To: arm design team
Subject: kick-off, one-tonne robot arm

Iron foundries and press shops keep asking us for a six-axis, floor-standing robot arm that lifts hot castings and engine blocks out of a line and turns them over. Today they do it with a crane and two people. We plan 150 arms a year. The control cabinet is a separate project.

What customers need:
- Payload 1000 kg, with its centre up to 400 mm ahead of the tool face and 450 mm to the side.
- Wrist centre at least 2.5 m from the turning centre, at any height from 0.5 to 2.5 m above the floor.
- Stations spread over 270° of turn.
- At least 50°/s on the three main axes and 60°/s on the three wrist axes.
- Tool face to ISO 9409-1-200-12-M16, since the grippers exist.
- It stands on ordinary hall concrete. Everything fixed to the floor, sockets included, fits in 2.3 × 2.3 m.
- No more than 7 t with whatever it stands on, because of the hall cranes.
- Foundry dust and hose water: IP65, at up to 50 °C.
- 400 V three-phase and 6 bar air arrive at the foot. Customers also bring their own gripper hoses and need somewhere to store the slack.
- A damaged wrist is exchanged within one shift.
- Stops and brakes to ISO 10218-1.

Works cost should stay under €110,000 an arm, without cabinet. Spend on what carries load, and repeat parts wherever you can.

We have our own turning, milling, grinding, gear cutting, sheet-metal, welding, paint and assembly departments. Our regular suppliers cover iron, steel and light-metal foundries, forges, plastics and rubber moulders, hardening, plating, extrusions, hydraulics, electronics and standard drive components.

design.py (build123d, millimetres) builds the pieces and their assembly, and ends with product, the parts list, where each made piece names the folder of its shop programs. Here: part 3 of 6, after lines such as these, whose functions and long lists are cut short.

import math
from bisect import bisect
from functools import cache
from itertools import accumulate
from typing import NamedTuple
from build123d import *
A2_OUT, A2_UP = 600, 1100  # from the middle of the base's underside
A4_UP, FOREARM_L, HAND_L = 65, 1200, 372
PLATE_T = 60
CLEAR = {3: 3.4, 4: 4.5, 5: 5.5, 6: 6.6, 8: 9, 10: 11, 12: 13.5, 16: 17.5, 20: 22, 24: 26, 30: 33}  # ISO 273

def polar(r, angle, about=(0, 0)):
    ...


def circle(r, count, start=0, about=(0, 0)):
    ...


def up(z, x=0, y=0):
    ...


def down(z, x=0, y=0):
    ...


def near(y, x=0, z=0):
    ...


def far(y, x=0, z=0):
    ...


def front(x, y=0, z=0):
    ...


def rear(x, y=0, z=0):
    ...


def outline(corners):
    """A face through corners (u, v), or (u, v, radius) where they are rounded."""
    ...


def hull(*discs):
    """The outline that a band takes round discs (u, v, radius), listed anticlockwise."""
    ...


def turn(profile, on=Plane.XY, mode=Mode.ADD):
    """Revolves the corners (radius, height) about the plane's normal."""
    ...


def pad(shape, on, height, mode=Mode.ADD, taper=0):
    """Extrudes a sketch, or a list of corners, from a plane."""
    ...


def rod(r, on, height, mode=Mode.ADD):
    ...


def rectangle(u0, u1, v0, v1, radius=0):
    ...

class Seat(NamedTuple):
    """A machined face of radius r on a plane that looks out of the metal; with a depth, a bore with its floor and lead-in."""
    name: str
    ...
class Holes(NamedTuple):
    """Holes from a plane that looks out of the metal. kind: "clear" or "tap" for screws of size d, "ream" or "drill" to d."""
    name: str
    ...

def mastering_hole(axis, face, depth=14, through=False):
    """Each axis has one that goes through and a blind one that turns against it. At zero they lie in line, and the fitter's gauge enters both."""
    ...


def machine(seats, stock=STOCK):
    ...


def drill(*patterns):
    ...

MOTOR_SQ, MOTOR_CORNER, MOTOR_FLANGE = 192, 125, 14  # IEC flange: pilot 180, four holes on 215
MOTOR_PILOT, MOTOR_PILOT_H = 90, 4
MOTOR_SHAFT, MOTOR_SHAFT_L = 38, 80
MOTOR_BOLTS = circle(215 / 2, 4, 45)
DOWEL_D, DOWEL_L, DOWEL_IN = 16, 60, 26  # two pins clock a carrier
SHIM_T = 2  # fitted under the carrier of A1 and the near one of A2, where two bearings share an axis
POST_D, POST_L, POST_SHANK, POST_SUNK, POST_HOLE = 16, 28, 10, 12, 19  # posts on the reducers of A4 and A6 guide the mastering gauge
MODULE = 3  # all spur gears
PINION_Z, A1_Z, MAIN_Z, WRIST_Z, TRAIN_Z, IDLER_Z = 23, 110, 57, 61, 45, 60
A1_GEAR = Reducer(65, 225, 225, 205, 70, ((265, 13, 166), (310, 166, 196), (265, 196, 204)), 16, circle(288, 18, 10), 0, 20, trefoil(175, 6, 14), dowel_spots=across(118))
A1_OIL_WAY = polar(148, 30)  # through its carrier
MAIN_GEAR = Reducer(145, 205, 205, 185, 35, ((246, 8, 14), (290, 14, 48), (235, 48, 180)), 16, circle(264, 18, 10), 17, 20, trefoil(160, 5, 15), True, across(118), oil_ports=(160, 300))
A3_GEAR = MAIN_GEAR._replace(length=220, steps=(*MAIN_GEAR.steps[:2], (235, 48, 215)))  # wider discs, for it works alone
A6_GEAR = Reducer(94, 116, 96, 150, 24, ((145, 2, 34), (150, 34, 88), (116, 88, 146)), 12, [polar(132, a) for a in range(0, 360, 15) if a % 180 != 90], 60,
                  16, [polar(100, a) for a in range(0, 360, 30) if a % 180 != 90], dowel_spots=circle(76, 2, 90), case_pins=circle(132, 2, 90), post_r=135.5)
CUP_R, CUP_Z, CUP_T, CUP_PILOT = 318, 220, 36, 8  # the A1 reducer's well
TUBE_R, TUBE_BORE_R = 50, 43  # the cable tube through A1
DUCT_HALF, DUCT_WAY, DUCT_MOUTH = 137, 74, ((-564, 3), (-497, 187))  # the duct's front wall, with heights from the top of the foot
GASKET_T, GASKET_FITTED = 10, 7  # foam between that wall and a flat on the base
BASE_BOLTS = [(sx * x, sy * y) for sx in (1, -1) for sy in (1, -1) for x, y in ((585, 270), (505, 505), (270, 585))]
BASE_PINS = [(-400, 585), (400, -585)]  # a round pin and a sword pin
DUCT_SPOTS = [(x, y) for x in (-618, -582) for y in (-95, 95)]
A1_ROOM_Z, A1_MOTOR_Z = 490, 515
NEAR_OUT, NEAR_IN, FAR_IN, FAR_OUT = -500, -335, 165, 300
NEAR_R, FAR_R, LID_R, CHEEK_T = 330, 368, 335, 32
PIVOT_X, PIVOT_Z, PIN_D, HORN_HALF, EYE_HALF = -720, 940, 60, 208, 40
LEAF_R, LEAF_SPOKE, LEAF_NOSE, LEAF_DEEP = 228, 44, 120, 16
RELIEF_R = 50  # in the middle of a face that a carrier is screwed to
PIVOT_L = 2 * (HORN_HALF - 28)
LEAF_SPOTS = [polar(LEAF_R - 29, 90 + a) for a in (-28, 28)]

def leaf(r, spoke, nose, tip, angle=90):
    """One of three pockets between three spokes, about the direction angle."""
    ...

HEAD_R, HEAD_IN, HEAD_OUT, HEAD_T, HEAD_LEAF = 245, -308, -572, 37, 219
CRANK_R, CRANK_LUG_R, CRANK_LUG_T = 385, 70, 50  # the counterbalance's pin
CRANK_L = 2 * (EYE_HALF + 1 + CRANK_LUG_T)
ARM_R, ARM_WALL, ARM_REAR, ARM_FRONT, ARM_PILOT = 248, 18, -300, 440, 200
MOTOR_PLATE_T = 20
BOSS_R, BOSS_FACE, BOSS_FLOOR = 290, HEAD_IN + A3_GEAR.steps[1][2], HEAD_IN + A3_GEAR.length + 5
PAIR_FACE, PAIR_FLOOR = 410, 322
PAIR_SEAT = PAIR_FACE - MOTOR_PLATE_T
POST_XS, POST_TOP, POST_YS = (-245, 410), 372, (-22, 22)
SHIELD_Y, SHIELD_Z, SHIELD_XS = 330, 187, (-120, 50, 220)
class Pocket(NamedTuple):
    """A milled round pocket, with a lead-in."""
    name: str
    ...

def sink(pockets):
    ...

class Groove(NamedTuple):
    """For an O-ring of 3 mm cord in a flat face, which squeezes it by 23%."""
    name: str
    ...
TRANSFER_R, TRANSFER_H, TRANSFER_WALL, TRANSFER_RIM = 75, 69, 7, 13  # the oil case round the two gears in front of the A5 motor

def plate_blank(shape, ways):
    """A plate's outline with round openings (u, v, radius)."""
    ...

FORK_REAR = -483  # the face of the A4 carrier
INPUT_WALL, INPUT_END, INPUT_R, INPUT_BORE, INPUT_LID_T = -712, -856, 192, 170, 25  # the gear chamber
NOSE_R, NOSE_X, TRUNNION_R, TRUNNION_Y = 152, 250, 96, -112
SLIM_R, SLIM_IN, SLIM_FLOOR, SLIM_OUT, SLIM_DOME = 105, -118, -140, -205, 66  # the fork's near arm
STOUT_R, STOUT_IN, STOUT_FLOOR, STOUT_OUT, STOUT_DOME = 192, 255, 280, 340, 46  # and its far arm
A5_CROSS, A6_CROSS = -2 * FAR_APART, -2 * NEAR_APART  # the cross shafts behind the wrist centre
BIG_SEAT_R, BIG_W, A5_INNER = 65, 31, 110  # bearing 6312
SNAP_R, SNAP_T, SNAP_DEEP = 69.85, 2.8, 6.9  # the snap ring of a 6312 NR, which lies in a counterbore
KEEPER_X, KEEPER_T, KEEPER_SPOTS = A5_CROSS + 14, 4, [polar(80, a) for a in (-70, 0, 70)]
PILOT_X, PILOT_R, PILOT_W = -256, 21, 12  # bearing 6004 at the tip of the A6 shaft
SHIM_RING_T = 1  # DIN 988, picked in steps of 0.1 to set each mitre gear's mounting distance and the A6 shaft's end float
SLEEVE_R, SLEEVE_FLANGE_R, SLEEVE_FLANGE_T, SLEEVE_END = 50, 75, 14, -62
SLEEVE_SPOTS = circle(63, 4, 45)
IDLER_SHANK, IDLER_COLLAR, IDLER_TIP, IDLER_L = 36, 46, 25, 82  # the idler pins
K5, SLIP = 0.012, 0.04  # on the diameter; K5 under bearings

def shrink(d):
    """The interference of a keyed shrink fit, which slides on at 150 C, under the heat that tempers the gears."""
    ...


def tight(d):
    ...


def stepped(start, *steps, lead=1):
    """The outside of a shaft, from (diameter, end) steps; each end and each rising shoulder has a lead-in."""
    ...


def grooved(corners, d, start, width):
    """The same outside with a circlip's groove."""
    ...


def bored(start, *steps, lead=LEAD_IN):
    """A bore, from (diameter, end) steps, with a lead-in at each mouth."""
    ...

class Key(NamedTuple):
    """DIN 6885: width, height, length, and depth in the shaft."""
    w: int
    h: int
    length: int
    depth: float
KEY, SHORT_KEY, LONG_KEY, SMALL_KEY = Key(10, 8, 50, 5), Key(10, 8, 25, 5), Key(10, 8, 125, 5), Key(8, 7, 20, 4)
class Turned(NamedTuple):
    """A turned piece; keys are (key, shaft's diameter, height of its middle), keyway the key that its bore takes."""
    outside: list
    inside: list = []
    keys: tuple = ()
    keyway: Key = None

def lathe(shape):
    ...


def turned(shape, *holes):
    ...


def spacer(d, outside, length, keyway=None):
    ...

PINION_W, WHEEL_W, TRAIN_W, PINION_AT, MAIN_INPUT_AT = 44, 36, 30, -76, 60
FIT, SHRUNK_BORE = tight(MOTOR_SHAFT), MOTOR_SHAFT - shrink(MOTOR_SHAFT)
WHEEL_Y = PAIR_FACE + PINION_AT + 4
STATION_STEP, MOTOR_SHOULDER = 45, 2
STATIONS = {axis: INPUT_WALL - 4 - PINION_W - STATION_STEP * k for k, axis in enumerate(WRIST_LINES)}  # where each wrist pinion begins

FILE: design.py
SHORT_SPACER, LONG_SPACER = (spacer(MOTOR_SHAFT, 54, length, KEY) for length in (-PINION_AT - PINION_W - MOTOR_SHOULDER, STATION_STEP))  # gears and hubs stop on them
COUPLING_R, HUB_L, JAW_GAP = 32.5, 35, 20  # jaw couplings, size 28
COUPLING_AT = ARM_REAR - MOTOR_PLATE_T + MOTOR_SHOULDER + STATION_STEP + HUB_L, 260  # where the gap between the hubs begins
TRANSFER_X, NEAR_GEAR_Y, FAR_GEAR_Y = ARM_REAR + 12, -SLIM_FLOOR + 20, STOUT_FLOOR + 20
CLIP_D, CLIP_W = 57, 2.15  # groove for DIN 471 60 x 2


class Mitre(NamedTuple):
    """toe and back: the ends of its hub, from the apex."""
    module: float
    teeth: int
    face: int
    bore: int
    toe: int
    back: int
    key: Key

    @property
    def shoulder(self):
        return self.back + SHIM_RING_T

    def keyed(self, apex=0, way=1):
        return self.key, self.bore, apex + way * (self.toe + self.back) / 2


BIG_MITRE, SMALL_MITRE = Mitre(4, 30, 24, 55, 50, 78, SHORT_KEY), Mitre(3.5, 26, 18, 25, 32, 56, SMALL_KEY)
SPLINE_MODULE, SPLINE_Z, SPLINE_PLAY, NECK_D = 1, 36, 0.04, 33  # in the inputs of the A2 and A3 reducers; the hob runs out over a neck
SPLINE_D, A2_SPLINE, A3_SPLINE = SPLINE_MODULE * (SPLINE_Z + 2), (-215, 60), (-190, -125)
TIP = [(FIT, WHEEL_Y + WHEEL_W), (32, PAIR_SEAT), (25 + K5, PAIR_SEAT + 14)]
WHEEL_KEY = (SHORT_KEY, MOTOR_SHAFT, WHEEL_Y + WHEEL_W / 2)


def main_shaft(spline, neck_end, *steps):
    start, end = spline
    corners = stepped(start, (SPLINE_D, end))[:2] + [(SPLINE_D / 2, end), (NECK_D / 2, end)] + stepped(end, (NECK_D, neck_end), *steps, *TIP)[2:]
    return Turned(corners, keys=(WHEEL_KEY,))


A2_SHAFT = main_shaft(A2_SPLINE, FAR_IN - MAIN_INPUT_AT + 0.5, (40, WHEEL_Y))
A3_SHAFT = main_shaft(A3_SPLINE, HEAD_IN + A3_GEAR.length + 0.5, (40, WHEEL_Y - 8), (46, WHEEL_Y))
FRONT_END, FRONT_KEY = [(40, COUPLING_AT[1] - HUB_L), (MOTOR_SHAFT, COUPLING_AT[1])], (SHORT_KEY, MOTOR_SHAFT, COUPLING_AT[1] - HUB_L / 2)
REAR_END, PINION_END = COUPLING_AT[0] + JAW_GAP, COUPLING_AT[1] + JAW_GAP - FOREARM_L
CONNECTING_SHAFT = Turned(stepped(REAR_END, (MOTOR_SHAFT, REAR_END + HUB_L), *FRONT_END), keys=((SHORT_KEY, MOTOR_SHAFT, REAR_END + HUB_L / 2), FRONT_KEY))
TRANSFER_SHAFT = Turned(stepped(ARM_REAR - 9, (17 + K5, ARM_REAR), (22, ARM_REAR + 3), (32, TRANSFER_X), (MOTOR_SHAFT, TRANSFER_X + TRAIN_W), *FRONT_END), keys=((SHORT_KEY, MOTOR_SHAFT, TRANSFER_X + TRAIN_W / 2), FRONT_KEY))

PINION_SHAFT = Turned(stepped(PINION_END, (MOTOR_SHAFT, PINION_END + HUB_L), (40 + K5, INPUT_END), (46, STATIONS["A6"]), (MOTOR_SHAFT, INPUT_WALL), (25 + K5, INPUT_WALL + 14)),
                      keys=((SHORT_KEY, MOTOR_SHAFT, PINION_END + HUB_L / 2), (LONG_KEY, MOTOR_SHAFT, STATIONS["A5"] + PINION_W / 2)))
NEEDLES_AT, NEEDLES_L = (STATIONS["A5"] + 4 + WHEEL_W, A5_CROSS - BIG_MITRE.shoulder - 20), 20  # clear of the shrink fits, which close the bore
TAIL_X, TAIL_W = STATIONS["A4"] + 4 + WHEEL_W + 20, 25  # needle bearing NKI 55/25 carries the tube's tail in the A4 reducer's input, clear of the A4 wheel's shrink fit
TAIL_RACE, TAIL_SEAT = 60, 72 - 0.02  # the needles run on its inner ring, in the wrist's oil; its outer ring is pressed in against a shoulder
# Where lip seals run, the shafts are induction-hardened and plunge-ground: from and to
SEAL_LANDS = {"A2 shaft": (FAR_IN + 10, FAR_IN + CHEEK_T + 12), "A3 shaft": (BOSS_FLOOR - 12, PAIR_FLOOR + 12), "Transfer shaft": (ARM_REAR + TRANSFER_H - 20, ARM_REAR + TRANSFER_H + 12),
              "Pinion shaft": (INPUT_END - INPUT_LID_T - 12, INPUT_END - 8)}
A5_TUBE = Turned(grooved(stepped(STATIONS["A5"] + 4, (55 + K5, TAIL_X + TAIL_W), (58, FORK_REAR - 8), (60 + K5, FORK_REAR + BIG_W), (70, A5_CROSS - BIG_MITRE.shoulder), (tight(55), A5_CROSS - BIG_MITRE.toe)), CLIP_D, FORK_REAR - CLIP_W, CLIP_W),
                 bored(STATIONS["A5"] + 4, (37, NEEDLES_AT[0] + NEEDLES_L), (34, NEEDLES_AT[1]), (37, A5_CROSS - BIG_MITRE.toe)),
                 keys=((SHORT_KEY, 55, STATIONS["A5"] + PINION_W / 2), BIG_MITRE.keyed(A5_CROSS, -1)))
A6_SHAFT = Turned(stepped(INPUT_END - 14, (25 + K5, STATIONS["A6"] + 4), (tight(28), STATIONS["A6"] + 4 + WHEEL_W), (30 - K5, A6_CROSS - SMALL_MITRE.shoulder), (tight(25), PILOT_X), (20 + K5, PILOT_X + PILOT_W)),
                  keys=((SMALL_KEY, 28, STATIONS["A6"] + PINION_W / 2), SMALL_MITRE.keyed(A6_CROSS, -1)))
A5_CROSS_SHAFT = Turned(grooved(stepped(BIG_MITRE.toe, (tight(55), BIG_MITRE.shoulder), (60 + K5, A5_INNER + BIG_W), (70, STOUT_FLOOR - BIG_W), (60 + K5, FAR_GEAR_Y), (MOTOR_SHAFT, FAR_GEAR_Y + TRAIN_W)), CLIP_D, STOUT_FLOOR, CLIP_W),
                        keys=(BIG_MITRE.keyed(), (SHORT_KEY, MOTOR_SHAFT, FAR_GEAR_Y + TRAIN_W / 2)))
A6_CROSS_SHAFT = Turned(stepped(SMALL_MITRE.toe, (tight(25), SMALL_MITRE.shoulder), (48, -SLEEVE_END), (40 + K5, NEAR_GEAR_Y), (MOTOR_SHAFT, NEAR_GEAR_Y + TRAIN_W)),
                        keys=(SMALL_MITRE.keyed(), (SHORT_KEY, MOTOR_SHAFT, NEAR_GEAR_Y + TRAIN_W / 2)))
STUB_SHOULDER, STUB_END = STOUT_IN - 10, STOUT_OUT + 14  # its gear sits between a bearing in the fork and one in the cover
A5_STUB_SHAFT = Turned(stepped(STUB_SHOULDER - 60, (tight(25), STUB_SHOULDER), (40 + K5, STOUT_FLOOR), (48, FAR_GEAR_Y), (MOTOR_SHAFT, FAR_GEAR_Y + TRAIN_W), (32, STOUT_OUT), (25 + K5, STUB_END)),
                       keys=((SMALL_KEY, 25, STUB_SHOULDER - 30), (SHORT_KEY, MOTOR_SHAFT, FAR_GEAR_Y + TRAIN_W / 2)))
STUB_PULLER = Holes("PULLER", up(STUB_END), [(0, 0)], "tap", 12, 24)  # it goes into the reducer chilled
SLEEVE_TOP = SLEEVE_FLANGE_T - SLIM_FLOOR
SLEEVE_FIT, SLEEVE_SLIP = 2 * SLEEVE_R + 0.01, 2 * SLEEVE_R - SLIP  # in the fork; the nose, greased, slides into bearing 6020, which is the floating bearing of A5
BEARING_SLEEVE = Turned(stepped(-SLEEVE_END, (SLEEVE_SLIP, -(TRUNNION_Y + SLIM_IN) / 2), (SLEEVE_FIT, -SLIM_FLOOR), (2 * SLEEVE_FLANGE_R, SLEEVE_TOP)),
                        bored(-SLEEVE_END, (80, 18 - SLEEVE_END), (72, SLEEVE_TOP - 18), (80, SLEEVE_TOP)))
CROSS_SPACER, TUBE_SPACER, SHAFT_SPACER = spacer(40, 50, NEAR_GEAR_Y - SLEEVE_TOP), spacer(55, 60, TAIL_X - STATIONS["A5"] - 4 - WHEEL_W), spacer(25, 33, STATIONS["A6"] + 4 - INPUT_END)  # between gear and bearing
SUPPORT_SHIM = spacer(2 * SLEEVE_R, 112, TRUNNION_Y - SLIM_IN - 0.2)  # faced to suit between the fork and bearing 6020, which it keeps in its seat
SLEEVE_HOLES = Holes("FIXING SCREWS", up(SLEEVE_TOP), SLEEVE_SPOTS, "clear", 8, SLEEVE_FLANGE_T, 8.5)
IDLER_FIT, IDLER_SLIP = IDLER_SHANK + 0.05, IDLER_TIP - 0.02  # in the fork, and in the cover
IDLER_PIN = Turned(stepped(-20, (IDLER_FIT, 0), (IDLER_COLLAR, 6), (32, 20), (25 + K5, 50), (23.9, 51.3), (IDLER_SLIP, IDLER_L), lead=0.5))  # groove for DIN 471 25 x 1.2
TUBE_ENDS, LINER_SEAT, LINER_SEAT_L = (CUP_Z - CUP_T - 1, A1_MOTOR_Z + 2), 88, 36
BEAD_D, BEAD_GROOVE_D, BEAD_GROOVE_W = 89, 89.4, 6  # each liner's bead snaps into a groove behind its seat
CABLE_TUBE = Turned(stepped(TUBE_ENDS[0], (tight(2 * TUBE_R), CUP_Z), (2 * TUBE_R + 12, CUP_Z + 8), (2 * TUBE_R, TUBE_ENDS[1])),
                    bored(TUBE_ENDS[0], (LINER_SEAT, TUBE_ENDS[0] + LINER_SEAT_L), (BEAD_GROOVE_D, TUBE_ENDS[0] + LINER_SEAT_L + BEAD_GROOVE_W), (2 * TUBE_BORE_R, TUBE_ENDS[1] - LINER_SEAT_L - BEAD_GROOVE_W),
                          (BEAD_GROOVE_D, TUBE_ENDS[1] - LINER_SEAT_L), (LINER_SEAT, TUBE_ENDS[1]), lead=1))
LINER_BORE, LINER_FLARE, LINER_L = 78, 20, (TUBE_ENDS[1] - TUBE_ENDS[0]) / 2 - 1  # two acetal trumpets line the tube, and the harness twists in them
LINER_D, BEAD_AT = 2 * TUBE_BORE_R - 0.5, -LINER_SEAT_L - 0.3
CABLE_LINER = Turned([*stepped(-LINER_L, (LINER_D, BEAD_AT))[:2], (LINER_D / 2, -LINER_SEAT_L - BEAD_GROOVE_W), (BEAD_D / 2, BEAD_AT - 1), (BEAD_D / 2, BEAD_AT), (LINER_SEAT / 2 + 0.05, BEAD_AT),
                      *stepped(BEAD_AT, (LINER_SEAT + 0.1, 0), (LINER_BORE + 2 * LINER_FLARE + 4, LINER_FLARE))[2:]], [(LINER_BORE / 2, -LINER_L), (LINER_BORE / 2, LINER_FLARE, LINER_FLARE)])

# Pressed into the floor plate. The sword pin's two lands stand across the line between the pins, which takes up 0.2 of error in their distance.
LOCATOR_FIT, LOCATOR_SLIP, LOCATOR_SUNK, LOCATOR_H, LOCATOR_CONE = 20.03, 19.95, 32, 63, 10
SWORD, SWORD_AT, SWORD_H = [(8, 0), (0, 12), (-8, 0), (0, -12)], 1, 36  # shorter, so that the round pin enters first
LOCATING_PIN, SWORD_PIN = (Turned([*stepped(-LOCATOR_SUNK, (LOCATOR_FIT, 0), (LOCATOR_SLIP, h - LOCATOR_CONE))[:-2], (LOCATOR_SLIP / 2, h - LOCATOR_CONE), (7, h)]) for h in (LOCATOR_H, SWORD_H))
POST_FIT = POST_SHANK + 0.03
GAUGE_POST, POST_GUIDE = Turned(stepped(-POST_SUNK, (POST_FIT, 0), (POST_D, POST_L))), mastering_hole("A4 OR A6", near(-POST_D / 2, 0, POST_HOLE), POST_D, True)

FRICTION_T, FRICTION_BORE = 0.1, 116  # a diamond-coated shim, dry between the carrier of A6 and the tool flange
FLANGE_R, FLANGE_T = 125, 34 - FRICTION_T  # ISO 9409-1-200-12-M16
FLANGE_GROOVE = Groove("SPIGOT SEAL", down(0), 53, 57, 2.3 - FRICTION_T)  # inside the shim, which adds to its depth
SPIGOT_D, SPIGOT_H = 100, 8  # in the carrier of A6
TOOL_FLANGE = Turned(stepped(-SPIGOT_H, (SPIGOT_D - SLIP, 0), (2 * FLANGE_R, FLANGE_T), lead=2), [(0, -SPIGOT_H), (0, FLANGE_T - 16), (48, FLANGE_T - 16), (48, FLANGE_T - 9), (62.5, FLANGE_T - 9), (62.5, FLANGE_T - 1), (63.5, FLANGE_T)])
FLANGE_HOLES = [Holes("CARRIER SCREWS", up(FLANGE_T), A6_GEAR.carrier_spots, "clear", 16, FLANGE_T, 17), Holes("TOOL SCREWS", up(FLANGE_T), circle(100, 12, 15), "tap", 16, FLANGE_T, through=True),
                Holes("TOOL DOWEL", up(FLANGE_T), [(0, 100)], "ream", 12, 16), Holes("CARRIER DOWELS", down(0), A6_GEAR.dowel_spots, "ream", DOWEL_D, 18),
                mastering_hole("A6", near(-FLANGE_R, 0, POST_HOLE - A6_GEAR.steps[0][1] - FRICTION_T), 12)]


def splined(shape, start, end):
    with BuildPart() as shaft:
        lathe(shape)
        with BuildPart(mode=Mode.SUBTRACT):  # the gaps between its teeth
            rod(SPLINE_D / 2 + 1, up(start - 1), end - start + 2)
            pad(toothed(SPLINE_MODULE, SPLINE_Z, SPLINE_PLAY), up(start - 2), end - start + 4, Mode.SUBTRACT)
    return shaft.part


def make_a2_shaft():
    return splined(A2_SHAFT, *A2_SPLINE)


def make_a3_shaft():
    return splined(A3_SHAFT, *A3_SPLINE)


def make_connecting_shaft():
    return turned(CONNECTING_SHAFT)


def make_transfer_shaft():
    return turned(TRANSFER_SHAFT)


def make_pinion_shaft():
    return turned(PINION_SHAFT)


def make_short_spacer():
    return turned(SHORT_SPACER)


def make_long_spacer():
    return turned(LONG_SPACER)


def make_cross_spacer():
    return turned(CROSS_SPACER)


def make_tube_spacer():
    return turned(TUBE_SPACER)


def make_shaft_spacer():
    return turned(SHAFT_SPACER)


def make_support_shim():
    return turned(SUPPORT_SHIM)


def make_a5_tube():
    return turned(A5_TUBE)


def make_a6_shaft():
    return turned(A6_SHAFT)


def make_a5_cross_shaft():
    return turned(A5_CROSS_SHAFT)


def make_a5_stub_shaft():
    return turned(A5_STUB_SHAFT, STUB_PULLER)


def make_a6_cross_shaft():
    return turned(A6_CROSS_SHAFT)


def make_bearing_sleeve():
    return turned(BEARING_SLEEVE, SLEEVE_HOLES)


def make_idler_pin():
    return turned(IDLER_PIN)


def make_cable_tube():
    return turned(CABLE_TUBE)


def make_cable_liner():
    return turned(CABLE_LINER)


def make_locating_pin():
    return turned(LOCATING_PIN)


def make_sword_pin():
    with BuildPart() as sword:
        lathe(SWORD_PIN)
        with BuildPart(mode=Mode.SUBTRACT):  # its four flats
            rod(LOCATOR_FIT, up(SWORD_AT), SWORD_H)
            pad(SWORD, up(0), SWORD_H + 2, Mode.SUBTRACT)
    return sword.part


def make_gauge_post():
    return turned(GAUGE_POST, POST_GUIDE)


def make_tool_flange():
    with BuildPart() as plate:
        lathe(TOOL_FLANGE)
        groove(FLANGE_GROOVE)
        drill(*FLANGE_HOLES)
    return plate.part


# ---------------------------------------------------------------- spur gears: a tooth and the keyway point along +x
PRESSURE_ANGLE = 20
BACKLASH = 0.08  # off each tooth of pinions and wheels; the shop has no gear grinder, so their flanks stay as hobbed and hardened
GROUND_BACKLASH, MITRE_BACKLASH = 0.05, 0.15  # of the stock gears: train gears and idlers are bought ground, and shims set the mitre gears


class Gear(NamedTuple):
    teeth: int
    width: int
    bore: float
    keyway: Key = None
    backlash: float = BACKLASH

    @property
    def blank(self):
        return Turned(stepped(0, (MODULE * (self.teeth + 2), self.width)), bored(0, (self.bore, self.width)), keyway=self.keyway)


PINION, TRAIN_GEAR = Gear(PINION_Z, PINION_W, SHRUNK_BORE, KEY), Gear(TRAIN_Z, TRAIN_W, SHRUNK_BORE, KEY, GROUND_BACKLASH)  # shrunk onto their shafts
A1_WHEEL, MAIN_WHEEL = Gear(A1_Z, WHEEL_W, 125, KEY), Gear(MAIN_Z, WHEEL_W, MOTOR_SHAFT, KEY)
A4_WHEEL, A5_WHEEL, A6_WHEEL = Gear(WRIST_Z, WHEEL_W, 90, KEY), Gear(WRIST_Z, WHEEL_W, 55 + K5 - shrink(55), KEY), Gear(WRIST_Z, WHEEL_W, 28, SMALL_KEY)
NEAR_IDLER, FAR_IDLER = (Gear(teeth, TRAIN_W, 52 - 0.03, backlash=GROUND_BACKLASH) for teeth in (TRAIN_Z, IDLER_Z))  # P6, for the outer rings turn; their C4 play takes it up


def flank(module, teeth, top, backlash):
    """(radius, half the tooth's angle in degrees) from root to tip."""
    pitch = module * teeth / 2
    base, root, tip = pitch * math.cos(math.radians(PRESSURE_ANGLE)), pitch - 1.25 * module, pitch + top * module
    involute = lambda r: math.tan(a := math.acos(min(base / r, 1))) - a
    half = (math.pi * module / 2 - backlash) / (2 * pitch) + involute(pitch)
    return [(r, math.degrees(half - involute(r))) for r in (root + (tip - root) * k / 6 for k in range(7))]


def toothed(module, teeth, backlash):
    """The outline of a gear or spline, a little higher than its blank."""
    side, edges = flank(module, teeth, 1.1, backlash), []
    for k in range(teeth):
        rising, falling, after = ([(*polar(r, 360 * n / teeth + way * a), 0) for r, a in side] for n, way in ((k, -1), (k, 1), (k + 1, -1)))
        edges += [Edge.make_spline(rising), Edge.make_line(rising[-1], falling[-1]), Edge.make_spline(falling[::-1]), Edge.make_line(falling[0], after[0])]
    return Face(Wire(edges))


def spur_gear(gear):
    with BuildPart() as wheel:
        lathe(gear.blank)
        pad(toothed(MODULE, gear.teeth, gear.backlash), up(-1), gear.width + 2, Mode.INTERSECT)
    return wheel.part


def make_pinion():
    return spur_gear(PINION)


def make_a1_wheel():
    return spur_gear(A1_WHEEL)


def make_main_wheel():
    return spur_gear(MAIN_WHEEL)


def make_a4_wheel():
    return spur_gear(A4_WHEEL)


def make_a5_wheel():
    return spur_gear(A5_WHEEL)


def make_a6_wheel():
    return spur_gear(A6_WHEEL)


def make_train_gear():
    return spur_gear(TRAIN_GEAR)


def make_near_idler():
    return spur_gear(NEAR_IDLER)


def make_far_idler():
    return spur_gear(FAR_IDLER)


# ---------------------------------------------------------------- counterbalance: along z from its pivot in the horn, x up
BORE, BARREL_D, ROD_D = 100, 125, 50
CLOSED_L = math.dist((PIVOT_X, PIVOT_Z), (A2_OUT, A2_UP)) - CRANK_R  # between the pins, link upright
STROKE = 568  # the buffers of A2 meet first, at 552
EYE_R, EYE_L, EYE_SEAT_R, EYE_SEAT_W, EYE_SHOULDER_R = 74, 104, 55, 34, 50  # each eye runs on two sealed spherical roller bearings
CAP_AT, CAP_HALF, CAP_T, BARREL_L, SOCKET, HEAD_L, HEAD_HALF = 64, 70, 32, 620, 8, 70, 195
BARREL_AT = CAP_AT + CAP_T - SOCKET
HEAD_AT = BARREL_AT + BARREL_L - SOCKET
PISTON_L, PISTON_AT, PISTON_R, PISTON_SUNK, ROD_IN = 46, BARREL_AT + 3, (BORE - 0.3) / 2, 24, 6  # a recess centres the rod
PISTON_SEAL, GUIDE_RING = (BORE / 2 - 6, 9.5, 12.5), (BORE / 2 - 2.5, 29, 9.7)  # their grooves: radius, start and width
ROD_AT = PISTON_L - ROD_IN
ROD_L = CLOSED_L - EYE_L - PISTON_AT - ROD_AT
FLATS_AF, FLATS_L, FLATS_Z = 46, 26, ROD_L - 32  # a spanner holds the rod while piston screw and eye are tightened to 250 kN
TIE_SPOTS = circle(78, 4, 45)  # nuts of class 10 on washers of 300 HV tighten each tie rod to 110 kN
ACCU_X, ACCU_R, ACCU_AT, ACCU_L = 156, 90, 214, 400
ACCU_WALL, RELIEF_BAR = 10, 370  # the relief valve stays shut at full stroke and 55 C, and opens under the accumulators' rating
GUARD_T, GUARD_W, GUARD_X, GUARD_AT = 4, 36, ACCU_X + ACCU_R + 9, ACCU_AT - 18
BARREL = Turned(stepped(0, (BARREL_D, BARREL_L)), bored(0, (BORE, BARREL_L), lead=2))
PISTON = Turned([(PISTON_R - 1, 0), (PISTON_R, 1), *[corner for r, z, w in (PISTON_SEAL, GUIDE_RING) for corner in ((PISTON_R, z), (r, z), (r, z + w), (PISTON_R, z + w))], (PISTON_R, PISTON_L - 1), (PISTON_R - 1, PISTON_L)],
                bored(0, (38, PISTON_SUNK), (25, ROD_AT), (ROD_D + 0.06, PISTON_L)))
ROD_LEAD = 2
PISTON_ROD = Turned(stepped(0, (ROD_D, ROD_L), lead=ROD_LEAD))
ROD_GROOVE = Groove("ROD SEAL", up(ROD_AT), 17, 21)
ROD_HOLES = [Holes("PISTON SCREW", down(0), [(0, 0)], "tap", 24, 44), Holes("EYE STUD", up(ROD_L), [(0, 0)], "tap", 30, 34, pitch=2)]
EYE_OUTLINE, CAP_EYE_OUTLINE = ([(-EYE_R, -EYE_R, EYE_R - 1), (EYE_R, -EYE_R, EYE_R - 1), (EYE_R, shoulder, 60), (foot, end), (-foot, end), (-EYE_R, shoulder, 60)]
                                for foot, end, shoulder in ((36, EYE_L, 24), (60, CAP_AT, 8)))
EYE_SEATS = [Seat("BEARING SEAT", face, EYE_SEAT_R, EYE_SEAT_W, ring=10) for face in (up(2 * EYE_HALF), down(0))]
EYE_WAY = Pocket("SHOULDER", up(2 * EYE_HALF - EYE_SEAT_W), EYE_SHOULDER_R, 2 * (EYE_HALF - EYE_SEAT_W) + 1, 0)
EYE_HOLES = [Holes("STUD", far(EYE_L, 0, EYE_HALF), [(0, 0)], "tap", 30, 33, pitch=2)]
CAP_OUTLINE = [(-CAP_HALF, -CAP_HALF), (CAP_HALF, -CAP_HALF), (CAP_HALF, CAP_HALF), (-CAP_HALF, CAP_HALF)]
CAP_POCKETS = [Pocket("BARREL SOCKET", up(CAP_T), BARREL_D / 2 + 0.05, SOCKET)]
CAP_HOLES = [Holes("TIE RODS", up(CAP_T), TIE_SPOTS, "tap", 16, CAP_T, through=True), Holes("BREATHER", near(-CAP_HALF), [(0, 12)], "tap", 10, 12, pitch=1, port=40),
             Holes("VENT", up(CAP_T - SOCKET), [(0, -38)], "drill", 5, 10, through=True),
             *[Holes("GUARD", side(way * CAP_HALF, 0, CAP_T / 2 - 4), [(0, 0)], "tap", 8, 14) for side, way in ((front, 1), (rear, -1))]]
HEAD_OUTLINE = [(-HEAD_HALF, -CAP_HALF), (HEAD_HALF, -CAP_HALF), (HEAD_HALF, CAP_HALF), (-HEAD_HALF, CAP_HALF)]
GLAND_R, GLAND_FLANGE_R, GLAND_T, GALLERY_Z = 32, 50, 10, 24
GLAND_TAPS, BARREL_GROOVE = Holes("GLAND", up(HEAD_L), circle(42, 4, 45), "tap", 8, 14), Groove("BARREL SEAL", down(SOCKET), 53, 57)
VALVE_X = 104  # above the barrel, where the motors of A1 leave room
OIL_PORTS = [Holes("GAUGE AND FILLING VALVE", near(-CAP_HALF), [(x, GALLERY_Z) for x in (ACCU_X, VALVE_X)], "tap", 16, 16, pitch=1.5),
             Holes("RELIEF VALVE", far(CAP_HALF, VALVE_X, GALLERY_Z), [(0, 0)], "tap", 16, 16, pitch=1.5)]
HEAD_POCKETS = [Pocket("BARREL SOCKET", down(0), BARREL_D / 2 + 0.05, SOCKET), Pocket("OIL ROOM", down(SOCKET), GLAND_R + 6, 26), Pocket("GLAND SEAT", up(HEAD_L), GLAND_R, HEAD_L - SOCKET - 25)]
ACCU_SEAL, PORT_SEAL = (31, 39, 2), (16.7, 24, 1.5)  # bonded seals, on spot faces as deep as they are thick
ACCU_SEATS = [Pocket("ACCUMULATOR SEAT", down(0, x), 28, ACCU_SEAL[2]) for x in (ACCU_X, -ACCU_X)]
GALLERY_SEATS = [Pocket("PLUG SEAT", side(way * HEAD_HALF, 0, GALLERY_Z), 14, 1.5) for side, way in ((front, 1), (rear, -1))]  # spot faces in the sawn ends
PORT_SEATS = [[Pocket("PORT SEAT", Plane(place), 14, PORT_SEAL[2]) for place in port.places] for port in OIL_PORTS]
HEAD_HOLES = [Holes("TIE RODS", down(0), TIE_SPOTS, "clear", 16, HEAD_L), Holes("ACCUMULATORS", down(0), [(-ACCU_X, 0), (ACCU_X, 0)], "tap", 30, 20, pitch=2),
              *[Holes("OIL GALLERY", side(way * HEAD_HALF, 0, GALLERY_Z), [(0, 0)], "drill", 14.5, HEAD_HALF - GLAND_R, through=True) for side, way in ((front, 1), (rear, -1))],
              *[Holes("GALLERY PLUG", side(way * HEAD_HALF, 0, GALLERY_Z), [(0, 0)], "tap", 16, 16, through=True, pitch=1.5) for side, way in ((front, 1), (rear, -1))],
              *[Holes("GUARD", side(way * HEAD_HALF, 0, HEAD_L - 14), [(0, 0)], "tap", 8, 14) for side, way in ((front, 1), (rear, -1))],
              GLAND_TAPS, *OIL_PORTS, *[Holes("PORTS", port.face, port.spots, "drill", 6, CAP_HALF - 4, through=True) for port in OIL_PORTS]]


def pin(length, head):
    """With a head, and a groove for its circlip. The load never lets off, and its friction in the lugs is fifty times that of the bearings, so it stands still."""
    return Turned(grooved(stepped(-8, (head, 0), (PIN_D - SLIP, length + 7)), CLIP_D, length + PIN_PLAY, CLIP_W))


PIN_PLAY = 0.3
PIVOT_PIN, CRANK_PIN = pin(PIVOT_L, 98), pin(CRANK_L, 78)


def make_pivot_pin():
    return turned(PIVOT_PIN)


def make_crank_pin():
    return turned(CRANK_PIN)


def make_barrel():
    return turned(BARREL)


def groove(ring):
    turn([(ring.inner, -ring.depth), (ring.outer, -ring.depth), (ring.outer, 1), (ring.inner, 1)], ring.face, Mode.SUBTRACT)


def make_piston():
    with BuildPart() as piston:
        lathe(PISTON)
        groove(ROD_GROOVE)
    return piston.part


def make_piston_rod():
    with BuildPart() as bar:
        lathe(PISTON_ROD)
        for side, way in ((front, 1), (rear, -1)):
            pad(rectangle(-ROD_D / 2, ROD_D / 2, -FLATS_L / 2, FLATS_L / 2), side(way * FLATS_AF / 2, 0, FLATS_Z), 5, Mode.SUBTRACT)
        drill(*ROD_HOLES)
    return bar.part


def milled(corners, height, pockets, holes, *grooves):
    with BuildPart() as block:
        pad(corners, up(0), height)
        sink(pockets)
        for ring in grooves:
            groove(ring)
        for pattern in holes:
            drill(pattern)
    return block.part


def bearing_eye(corners, holes):
    with BuildPart() as block:
        add(milled(corners, 2 * EYE_HALF, [EYE_WAY], holes))
        machine(EYE_SEATS)
    return block.part


def make_cylinder_eye():
    return bearing_eye(EYE_OUTLINE, EYE_HOLES)


def make_cap_eye():
    return bearing_eye(CAP_EYE_OUTLINE, [])


def make_cylinder_cap():
    return milled(CAP_OUTLINE, CAP_T, CAP_POCKETS, CAP_HOLES)


def make_cylinder_head():
    return milled(HEAD_OUTLINE, HEAD_L, [*HEAD_POCKETS, *ACCU_SEATS, *GALLERY_SEATS, *PORT_SEATS[0], *PORT_SEATS[1]], HEAD_HOLES, BARREL_GROOVE)


# ---------------------------------------------------------------- sheet metal
class Strip(NamedTuple):
    """Sheet of one width, along z, bent along a middle line of corners (x, y) or (x, y, radius to roll); holes are (leg, from its first corner, z, diameter)."""
    path: list
    width: float
    t: float
    holes: tuple = ()

    def radius(self, corner):
        return corner[2] if len(corner) > 2 else 1.5 * self.t + 0.5

    def spot(self, leg, along, z):
        a, b = (Vector(*c[:2]) for c in self.path[leg:leg + 2])
        way = (b - a).normalized()
        return Plane(a + way * along + Vector(0, 0, z), way, (-way.Y, way.X, 0)).offset(self.t / 2)


def strip(sheet):
    with BuildPart() as piece:
        with BuildSketch():
            with BuildLine():
                if len(sheet.path) > 2:
                    FilletPolyline(*[c[:2] for c in sheet.path], radius=[sheet.radius(c) for c in sheet.path[1:-1]])
                else:
                    Line(*sheet.path)
            trace(line_width=sheet.t)
        extrude(amount=sheet.width / 2, both=True)
        for leg, along, z, d in sheet.holes:
            rod(d / 2, sheet.spot(leg, along, z).offset(1), -sheet.t - 2, Mode.SUBTRACT)
    return piece.part


class Channel(NamedTuple):
    """A U with its floor on z = 0 and its far side welded on: side runs (x, z) from the floor's first end up and round to the other; openings are (u, v, radius)."""
    side: list
    half: float
    t: float
    floor_holes: list = []
    near_holes: list = []

    @property
    def radius(self):
        return self.t + 0.5

    @property
    def wall(self):
        return outline([(self.side[0][0], 0), *self.side, (self.side[-1][0], 0)])


def channel(sheet):
    edge, inside, high = sheet.half - sheet.t, sheet.t - sheet.half, max(c[1] for c in sheet.side) + 1
    with BuildPart() as piece:
        pad(sheet.wall, near(sheet.half), 2 * sheet.half)
        pad([(-sheet.half, 0, sheet.radius + sheet.t), (edge, 0), (edge, sheet.t), (inside, sheet.t, sheet.radius), (inside, high), (-sheet.half, high)], front(-1000), 2000, Mode.INTERSECT)
        for u, v, r in sheet.floor_holes:
            rod(r, up(-1, u, v), sheet.t + 2, Mode.SUBTRACT)
        for u, v, r in sheet.near_holes:
            rod(r, far(-sheet.half - 1, u, v), sheet.t + 2, Mode.SUBTRACT)
    return piece.part


def flat(blank, t, *holes):
    with BuildPart() as piece:
        pad(blank, up(0), t)
        if holes:
            drill(*holes)
    return piece.part


# The foundation plate is wider than the laser's table, so two wings are welded on beside the base
PLATE_HALF, PLATE_SIDE, ANCHOR_R, ANCHOR_L, ANCHOR_HIGH, PLATE_EYE = 1000, 400, 950, 250, 126, 330
SEAM_Y, SEAM_BEVEL = 720, 12
SEAM_X = PLATE_HALF + PLATE_SIDE - SEAM_Y
ANCHORS = circle(ANCHOR_R, 20)
PLATE_HOLES = [Holes("ANCHORS", up(PLATE_T), [s for s in ANCHORS if abs(s[1]) < SEAM_Y], "clear", 16, PLATE_T), Holes("BASE BOLTS", up(PLATE_T), BASE_BOLTS, "tap", 30, PLATE_T, through=True),
               Holes("LOCATING PINS", up(PLATE_T), BASE_PINS, "ream", 20, 34)]
WING_HOLES = Holes("ANCHORS", up(PLATE_T), [s for s in ANCHORS if s[1] > SEAM_Y], "clear", 16, PLATE_T)


def floor_plate_blank():
    half = [(PLATE_HALF, -PLATE_SIDE), (PLATE_HALF, PLATE_SIDE), (SEAM_X, SEAM_Y), (-SEAM_X, SEAM_Y)]
    return plate_blank([*half, *[(-x, -y) for x, y in half]], [(0, 0, PLATE_EYE)])


def floor_wing_blank():
    return outline([(SEAM_X, SEAM_Y), (PLATE_SIDE, PLATE_HALF), (-PLATE_SIDE, PLATE_HALF), (-SEAM_X, SEAM_Y)])


def make_floor_plate():
    return flat(floor_plate_blank(), PLATE_T, *PLATE_HOLES)


def make_floor_wing():
    with BuildPart() as wing:
        pad(floor_wing_blank(), up(0), PLATE_T)
        for z, way in ((0, 1), (PLATE_T, -1)):  # welded from both sides, and dressed flush
            pad([(SEAM_Y - 1, z - way), (SEAM_Y + SEAM_BEVEL + 1, z - way), (SEAM_Y - 1, z + way * (SEAM_BEVEL + 1))], front(-PLATE_HALF), 2 * PLATE_HALF, Mode.SUBTRACT)
        drill(WING_HOLES)
    return wing.part


LEAF_T = 5


def cheek_cover_blank():
    return plate_blank(leaf(LEAF_R - 19, LEAF_SPOKE + 16, LEAF_NOSE + 15, 8), [(*spot, CLEAR[6] / 2) for spot in LEAF_SPOTS])


def make_cheek_cover():
    return flat(cheek_cover_blank(), LEAF_T)


def shim_blank(gear, *ways):
    return plate_blank(Circle(gear.hub_r - 1, mode=Mode.PRIVATE), [*ways, *[(*spot, CLEAR[gear.carrier_screw] / 2) for spot in gear.carrier_spots]])


def cheek_shim_blank():
    return shim_blank(MAIN_GEAR, (0, 0, RELIEF_R))


def carrier_shim_blank():
    return shim_blank(A1_GEAR, (0, 0, A1_GEAR.bore_r), *[(*spot, CLEAR[DOWEL_D] / 2) for spot in (*A1_GEAR.dowel_spots, A1_OIL_WAY)])


def make_cheek_shim():
    return flat(cheek_shim_blank(), SHIM_T)


def make_carrier_shim():
    return flat(carrier_shim_blank(), SHIM_T)


def make_friction_shim():
    return flat(shim_blank(A6_GEAR, (0, 0, FRICTION_BORE / 2), *[(*spot, CLEAR[DOWEL_D] / 2) for spot in A6_GEAR.dowel_spots]), FRICTION_T)


def bearing_keeper_blank():
    with BuildSketch(mode=Mode.PRIVATE) as shape:
        Circle(SNAP_R + 4)
        with Locations(KEEPER_SPOTS):
            Circle(10)
        fillet(shape.vertices().filter_by(lambda v: abs(math.hypot(v.X, v.Y) - SNAP_R - 4) < 0.1), 6)
    return plate_blank(shape.sketch, [(0, 0, BIG_SEAT_R - 7), *[(*spot, CLEAR[8] / 2) for spot in KEEPER_SPOTS]])


def make_bearing_keeper():
    return flat(bearing_keeper_blank(), KEEPER_T)


SHEET_T, PANEL_T = 3, 6
CLINCH_D = 8.7  # the shank of a self-clinching nut M6, which gives thin sheet its thread
# Duct and junction box are one closed room: all seams are welded tight, and the cables leave by sealed glands and a sealed transit.
DUCT_REAR, DUCT_FRONT, RISER_X, DUCT_TOP, DUCT_STEP = -906, -561.5, -640, 247, 197  # heights from the duct's underside
LOW_PANEL = ((DUCT_REAR + 4.5, SHEET_T), (-835, DUCT_TOP))
CONVERTER_AT, CONVERTER_L, CONVERTER_W, CONVERTER_H = (-730, 132), 160, 170, 56
CONVERTER_SPOTS = [(u, v) for u in (-58, 58) for v in (-62, 62)]
CONVERTER_WAYS = [(u, v) for v in (62, -62) for u in (-25, 25)]  # glands for the nine resolver cables and the data cable
GLAND_WAY_R = 18  # the glands pass through the duct's side, and the box's floor seals all round them
DUCT = Channel([(DUCT_REAR, 10), (-840, DUCT_TOP), (RISER_X, DUCT_TOP), (RISER_X, DUCT_STEP + 4), DUCT_MOUTH[1], (DUCT_FRONT, 10)], DUCT_HALF, SHEET_T, [(x, y, CLEAR[8] / 2) for x, y in DUCT_SPOTS],
               [(CONVERTER_AT[0] + u, CONVERTER_AT[1] + v, r) for spots, r in ((CONVERTER_WAYS, GLAND_WAY_R), (CONVERTER_SPOTS, CLINCH_D / 2)) for u, v in spots])

INSIDE_W, BLANK_D = 2 * (DUCT_HALF - SHEET_T), 20
COVER_FRONT = -501.7
DUCT_COVER = Strip([(COVER_FRONT, DUCT_STEP - 13), (RISER_X - SHEET_T / 2, DUCT_STEP + 1), (RISER_X - SHEET_T / 2, DUCT_TOP)], INSIDE_W, SHEET_T, tuple((0, COVER_FRONT - x, y, BLANK_D) for x, y in DUCT_SPOTS))  # plugged holes for the driver
# The junction box lies on its front wall: x runs up, z to the rear.
JUNCTION = Channel([(0, 10), (0, 200), (46, 256), (186, 202), (113, 10)], DUCT_HALF, SHEET_T)
HIGH_PANEL = ((RISER_X - 251, DUCT_TOP + 48), (RISER_X - 199, DUCT_TOP + 183))
JUNCTION_LID, JUNCTION_FLOOR = ((RISER_X - SHEET_T, DUCT_TOP + 111), HIGH_PANEL[1]), (HIGH_PANEL[0], LOW_PANEL[1])
TRANSIT_R, TRANSIT_L, TRANSIT_FLANGE_R, TRANSIT_T, TRANSIT_SPOTS = 50, 30, 68, 5, circle(59, 4, 45)  # it seals and grips each cable of the harness
CORNER_W = 16  # blocks in the junction box, which its far side is screwed to
CORNER_TAP = Holes("COVER SCREW", up(CORNER_W), [(0, 0)], "tap", 6, CORNER_W, through=True)
PANEL_SPOTS = [(u, v) for u in (-112, 112) for v in (-52, 52)]
PANEL_TAPS = Holes("CONNECTOR BLOCK", up(PANEL_T), PANEL_SPOTS, "tap", 6, PANEL_T, through=True)


def wall_blank(ends, ways=()):
    """Between the two sides; where it meets the bend of duct or junction box, its corner is round."""
    u, v, in_bend = INSIDE_W / 2, math.dist(*ends) / 2, ends in (LOW_PANEL, DUCT_MOUTH, JUNCTION_LID)
    return plate_blank([(-u, -v), (u, -v), (u, v), (-u, v, DUCT.radius + 0.5) if in_bend else (-u, v)], ways)


def panel_blank(ends):
    return wall_blank(ends, [(-55, 0, 38), (55, 0, 38)])


def duct_front_blank():
    return wall_blank(DUCT_MOUTH, [(0, 0, TRANSIT_R - 4), *[(*spot, CLINCH_D / 2) for spot in TRANSIT_SPOTS]])


def make_duct_front():
    return flat(duct_front_blank(), SHEET_T)


def duct_gasket_blank():
    return plate_blank(rectangle(-DUCT_HALF, DUCT_HALF, -97, 88, 4), [(0, 0, DUCT_WAY)])


def make_duct_gasket():
    return flat(duct_gasket_blank(), GASKET_T)


def make_duct():
    return channel(DUCT)


def make_duct_side():  # too tall for a second bend
    return flat(DUCT.wall, SHEET_T)


def corner_blocks():
    """The four blocks behind the junction box's far side, as (spot, angle): two on its front wall, two on its panel."""
    ends = [Vector(z - DUCT_TOP, RISER_X - x) for x, z in HIGH_PANEL]
    middle, slope = tuple((ends[0] + ends[1]) / 2), math.degrees(math.atan2(ends[1].Y - ends[0].Y, ends[1].X - ends[0].X))
    return [*[((u, SHEET_T + CORNER_W / 2), 0) for u in (14, 98)], *[(polar(CORNER_W / 2, slope - 90, polar(u, slope, middle)), slope) for u in (-56, 56)]]


def junction_side_blank():
    return plate_blank(JUNCTION.wall, [(*spot, CLEAR[6] / 2) for spot, _ in corner_blocks()])


def make_junction_side():
    return flat(junction_side_blank(), SHEET_T)


def make_corner_block():
    return flat(rectangle(-CORNER_W / 2, CORNER_W / 2, -CORNER_W / 2, CORNER_W / 2), CORNER_W, CORNER_TAP)


def make_duct_cover():
    return strip(DUCT_COVER)


def make_junction_box():
    return channel(JUNCTION)


def make_junction_lid():
    return flat(wall_blank(JUNCTION_LID), SHEET_T)


def make_junction_floor():
    return flat(wall_blank(JUNCTION_FLOOR), SHEET_T)


def make_low_panel():
    return flat(panel_blank(LOW_PANEL), PANEL_T, PANEL_TAPS)


def make_high_panel():
    return flat(panel_blank(HIGH_PANEL), PANEL_T, PANEL_TAPS)


GUARD = Strip([(CAP_AT + 4, CAP_HALF + GUARD_T / 2), (GUARD_AT, CAP_HALF + GUARD_T / 2), (GUARD_AT, GUARD_X, 42), (ACCU_AT + ACCU_L + 16, GUARD_X), (HEAD_AT - 4, HEAD_HALF + GUARD_T / 2), (HEAD_AT + HEAD_L, HEAD_HALF + GUARD_T / 2)], GUARD_W, GUARD_T,
              ((0, CAP_T / 2 - 8, 0, CLEAR[8]), (1, ACCU_X - CAP_HALF - GUARD_T / 2, 0, 22.5), (4, GALLERY_Z + 4, 0, 23), (4, HEAD_L - 10, 0, CLEAR[8])))


def make_accumulator_guard():
    return strip(GUARD)


# The hose box on the arm: a round back, and a front from BOX_NEAR to BOX_FAR.
BOX_AT, BOX_R, BOX_FRONT, BOX_FAR, BOX_H, BOX_FLOOR_T = (-243, 150), 258, 512, 290, 150, 4
BOX_NEAR, BOX_Z = BOX_AT[1] - BOX_R, POST_TOP + BOX_FLOOR_T
BOX_SLANT = math.degrees(math.acos(BOX_R / math.dist(BOX_AT, (BOX_FRONT, BOX_FAR))) + math.atan2(BOX_FAR - BOX_AT[1], BOX_FRONT - BOX_AT[0]))  # where the far side leaves the round back
STRAP_DROP, STRAP_W, STRAP_TOP, STRAP_SPOTS = 100, 46, 62, (38, 78)
STRAP_XS, RAIL_T = (POST_XS[0] + 26, POST_XS[1]), 4
STRAP_Z = BOX_H + 1.5 * SHEET_T + RAIL_T
OUTLET_AT, OUTLET_R, OUTLET_L = (BOX_FRONT + 16, 30, BOX_Z + 62), 82, 118
INLET_AT = (232, BOX_H / 2 + 8)
OUTLET_SPOTS = [(BOX_FRONT - 52, OUTLET_AT[1] + y) for y in (-28, 28)]
BOX_LID_SPOTS = [(x, BOX_NEAR + 36) for x in STRAP_XS]
BOX_BLOCKS = [polar(along, BOX_SLANT - 90, polar(BOX_R - (SHEET_T + CORNER_W) / 2, BOX_SLANT, BOX_AT)) for along in (20, 660)]  # inside the far wall, for the lid's far edge
STRAP = Strip([(0, -STRAP_DROP), (0, 0), (STRAP_TOP, 0)], STRAP_W, SHEET_T, (*[(0, STRAP_DROP - drop, 0, CLEAR[6]) for drop in STRAP_SPOTS], (1, 36 + SHEET_T, 0, CLEAR[6])))
BRACKET_DROP = 26
OUTLET_BRACKET = Strip([(BOX_FRONT - 72, -2), (BOX_FRONT - 28, -2), (BOX_FRONT - 2, -BRACKET_DROP), (BOX_FRONT + 116, -BRACKET_DROP)], 90, 4, (*[(0, 20, z, CLEAR[6]) for z in (-28, 28)], *[(2, 77, z, CLEAR[8]) for z in (-22, 22)]))


def box_line():
    """The middle of the wall."""
    with BuildLine(mode=Mode.PRIVATE) as line:
        Line((BOX_FRONT, BOX_NEAR), polar(BOX_R, 270, BOX_AT))
        ThreePointArc(*[polar(BOX_R, a, BOX_AT) for a in (270, 180, BOX_SLANT)])
        Line(polar(BOX_R, BOX_SLANT, BOX_AT), (BOX_FRONT, BOX_FAR))
    return line.line


def box_outline():
    r = BOX_R + SHEET_T / 2
    corner = polar(SHEET_T / 2, BOX_SLANT, (BOX_FRONT, BOX_FAR))
    with BuildSketch(mode=Mode.PRIVATE) as shape:
        with BuildLine():
            ThreePointArc(*[polar(r, a, BOX_AT) for a in (270, 180, BOX_SLANT)])
            Polyline(polar(r, BOX_SLANT, BOX_AT), corner, (BOX_FRONT + 4, corner[1]), (BOX_FRONT + 4, BOX_AT[1] - r), polar(r, 270, BOX_AT))
        make_face()
    return shape.sketch


def box_floor_blank():
    return plate_blank(box_outline(), [*[(x, y, CLEAR[12] / 2) for x in POST_XS for y in POST_YS], *[(*spot, CLINCH_D / 2) for spot in OUTLET_SPOTS]])


def box_lid_blank():
    return plate_blank(box_outline(), [*[(*spot, CLINCH_D / 2) for spot in BOX_LID_SPOTS], *[(*spot, CLEAR[6] / 2) for spot in BOX_BLOCKS]])


def box_front_blank():
    return plate_blank(rectangle(BOX_NEAR + SHEET_T / 2, BOX_FAR - SHEET_T / 2, 0, BOX_H), [(OUTLET_AT[1], OUTLET_AT[2] - BOX_Z, 46), (*INLET_AT, 32)])


BOX_WALL_HOLES = Holes("NUTS FOR THE STRAPS", near(BOX_NEAR - SHEET_T / 2), [(x, STRAP_Z - drop) for x in STRAP_XS for drop in STRAP_SPOTS], "drill", CLINCH_D, SHEET_T, through=True)


def make_box_floor():
    return flat(box_floor_blank(), BOX_FLOOR_T)


def make_box_wall():
    with BuildPart() as wall:
        with BuildSketch():
            trace(box_line().edges(), SHEET_T)
        extrude(amount=BOX_H)
        drill(BOX_WALL_HOLES)
    return wall.part


def make_box_front():
    return flat(box_front_blank(), SHEET_T)


def make_box_lid():
    return flat(box_lid_blank(), SHEET_T)


def make_box_strap():
    return strip(STRAP)


def box_rail_blank():
    return plate_blank(rectangle(STRAP_XS[0] - 30, STRAP_XS[1] + 30, BOX_NEAR + 16, BOX_NEAR + 56, 6), [(*spot, CLEAR[6] / 2) for spot in BOX_LID_SPOTS])


def make_box_rail():
    return flat(box_rail_blank(), RAIL_T)


def make_outlet_bracket():
    return strip(OUTLET_BRACKET)


SHIELD_T, REGULATOR_AT = 6, (430, 246)
REGULATOR_SPOTS = [(REGULATOR_AT[0] + u, REGULATOR_AT[1] - 26) for u in (-20, 20)]


def shield_blank():
    return plate_blank(rectangle(-145, 245, SHIELD_Z - 20, POST_TOP - 5, 14), [(x, SHIELD_Z, CLEAR[8] / 2) for x in SHIELD_XS])


def regulator_bracket_blank():
    with BuildSketch(mode=Mode.PRIVATE) as shape:
        add(plate_blank([(28, SHIELD_Z - 20), (525, SHIELD_Z - 20), (525, 298, 5), (328, 298, 5), (328, SHIELD_Z + 20, 5), (28, SHIELD_Z + 20)], [*[(x, SHIELD_Z, CLEAR[8] / 2) for x in SHIELD_XS[1:]], *[(*s, CLEAR[6] / 2) for s in REGULATOR_SPOTS]]))
        with Locations([(x, z) for x in (376, 478) for z in (258, 281)]):
            SlotOverall(52, 9, mode=Mode.SUBTRACT)
    return shape.sketch


def make_shield():
    return flat(shield_blank(), SHIELD_T)


def make_regulator_bracket():
    return flat(regulator_bracket_blank(), SHIELD_T)


BOARD_L, BOARD_W, BOARD_T, BOARD_Z, BOARD_HOLE = 130, 104, 1.6, 12, 3.2  # the resolver converter
BOARD_SPOTS = [(u, v) for u in (-59, 59) for v in (-46, 46)]
BOARD_PLUGS = [(u, v) for v in (43, -43) for u in range(-40, 41, 20)]  # nine resolvers, then supply and data


def make_converter_board():
    return flat(plate_blank(rectangle(-BOARD_L / 2, BOARD_L / 2, -BOARD_W / 2, BOARD_W / 2), [(*spot, BOARD_HOLE / 2) for spot in BOARD_SPOTS]), BOARD_T)


# ---------------------------------------------------------------- bought: motors, along z from the flange
def motor_outline(notched=False):
    with BuildSketch(mode=Mode.PRIVATE) as shape:
        Rectangle(MOTOR_SQ, MOTOR_SQ)
        Rectangle(2 * MOTOR_CORNER, 2 * MOTOR_CORNER, rotation=45, mode=Mode.INTERSECT)
        if notched:
            for u, v in MOTOR_BOLTS:
                add(Pos(1.25 * u, 1.25 * v) * rectangle(-31, 31, -31, 31, 11), mode=Mode.SUBTRACT)
    return shape.sketch


POWER_PLUG, SIGNAL_PLUG = (-28, 19), (30, 13)  # across the motor, radius
PLUG_OUT, PLUG_BACK = MOTOR_SQ / 2 + 32, 92


def motor_housing(length):
    with BuildPart() as housing:
        pad(motor_outline(), up(0), MOTOR_FLANGE)
        pad(motor_outline(notched=True), up(MOTOR_FLANGE), length - MOTOR_FLANGE)
        rod(MOTOR_PILOT - 0.02, down(0), MOTOR_PILOT_H)
        pad(circle(74, 8, 22.5), up(length), 20)
        rod(20, up(length + 20), 14)
        for across, r in (POWER_PLUG, SIGNAL_PLUG):  # angled sockets
            rod(r - 2, far(MOTOR_SQ / 2 - 2, across, length - 40), PLUG_OUT - MOTOR_SQ / 2 + 4)
            rod(r, down(length - 40 + r + 2, across, PLUG_OUT), PLUG_BACK - 38 + r)
        turn([(0, -5), (29, -5), (29, 4.1), (20.05, 4.1), (20.05, 26), (78, 26), (78, length - 84), (20.05, length - 84), (20.05, length - 68), (66, length - 68), (66, length - 16), (20.05, length - 16), (20.05, length - 8), (40, length - 8), (40, length + 14), (0, length + 14)], mode=Mode.SUBTRACT)
        drill(Holes("FLANGE", up(MOTOR_FLANGE), MOTOR_BOLTS, "clear", 12, MOTOR_FLANGE - 0.5))
    return housing.part


def motor_stator(length):
    return turned(Turned([(68, 30), (72, 48), (78, 48), (78, length - 108), (72, length - 108), (68, length - 90)], [(56, 30), (52, 48), (52, length - 108), (56, length - 90)]))


def integral_key(key, d, z):
    pad(hull((0, (key.length - key.w) / 2, key.w / 2), (0, (key.w - key.length) / 2, key.w / 2)), front(d / 2 - key.depth, 0, z), key.h)


def motor_rotor(length):
    with BuildPart() as rotor:
        lathe(Turned(stepped(-MOTOR_SHAFT_L, (MOTOR_SHAFT, -MOTOR_SHOULDER), (48, 4), (40, 26.1), (52, 48), (102, length - 108), (52, length - 84.1), (40, length - 8), (20, length + 12))))
        integral_key(KEY._replace(length=60), MOTOR_SHAFT, -44)
    return rotor.part


def motor_brake(length):
    return turned(Turned(stepped(length - 68, (132, length - 32), (120, length - 20)), bored(length - 68, (40.4, length - 20))))


def motor_resolver(length):
    return turned(Turned(stepped(length - 8, (80, length + 2), (54, length + 12)), bored(length - 8, (20.6, length + 12))))


# ---------------------------------------------------------------- bought: reducers, bearings and seals
def waist(gear):
    """Where the cycloid discs run in the ring of pins."""
    return 0.36 * gear.length, 0.68 * gear.length
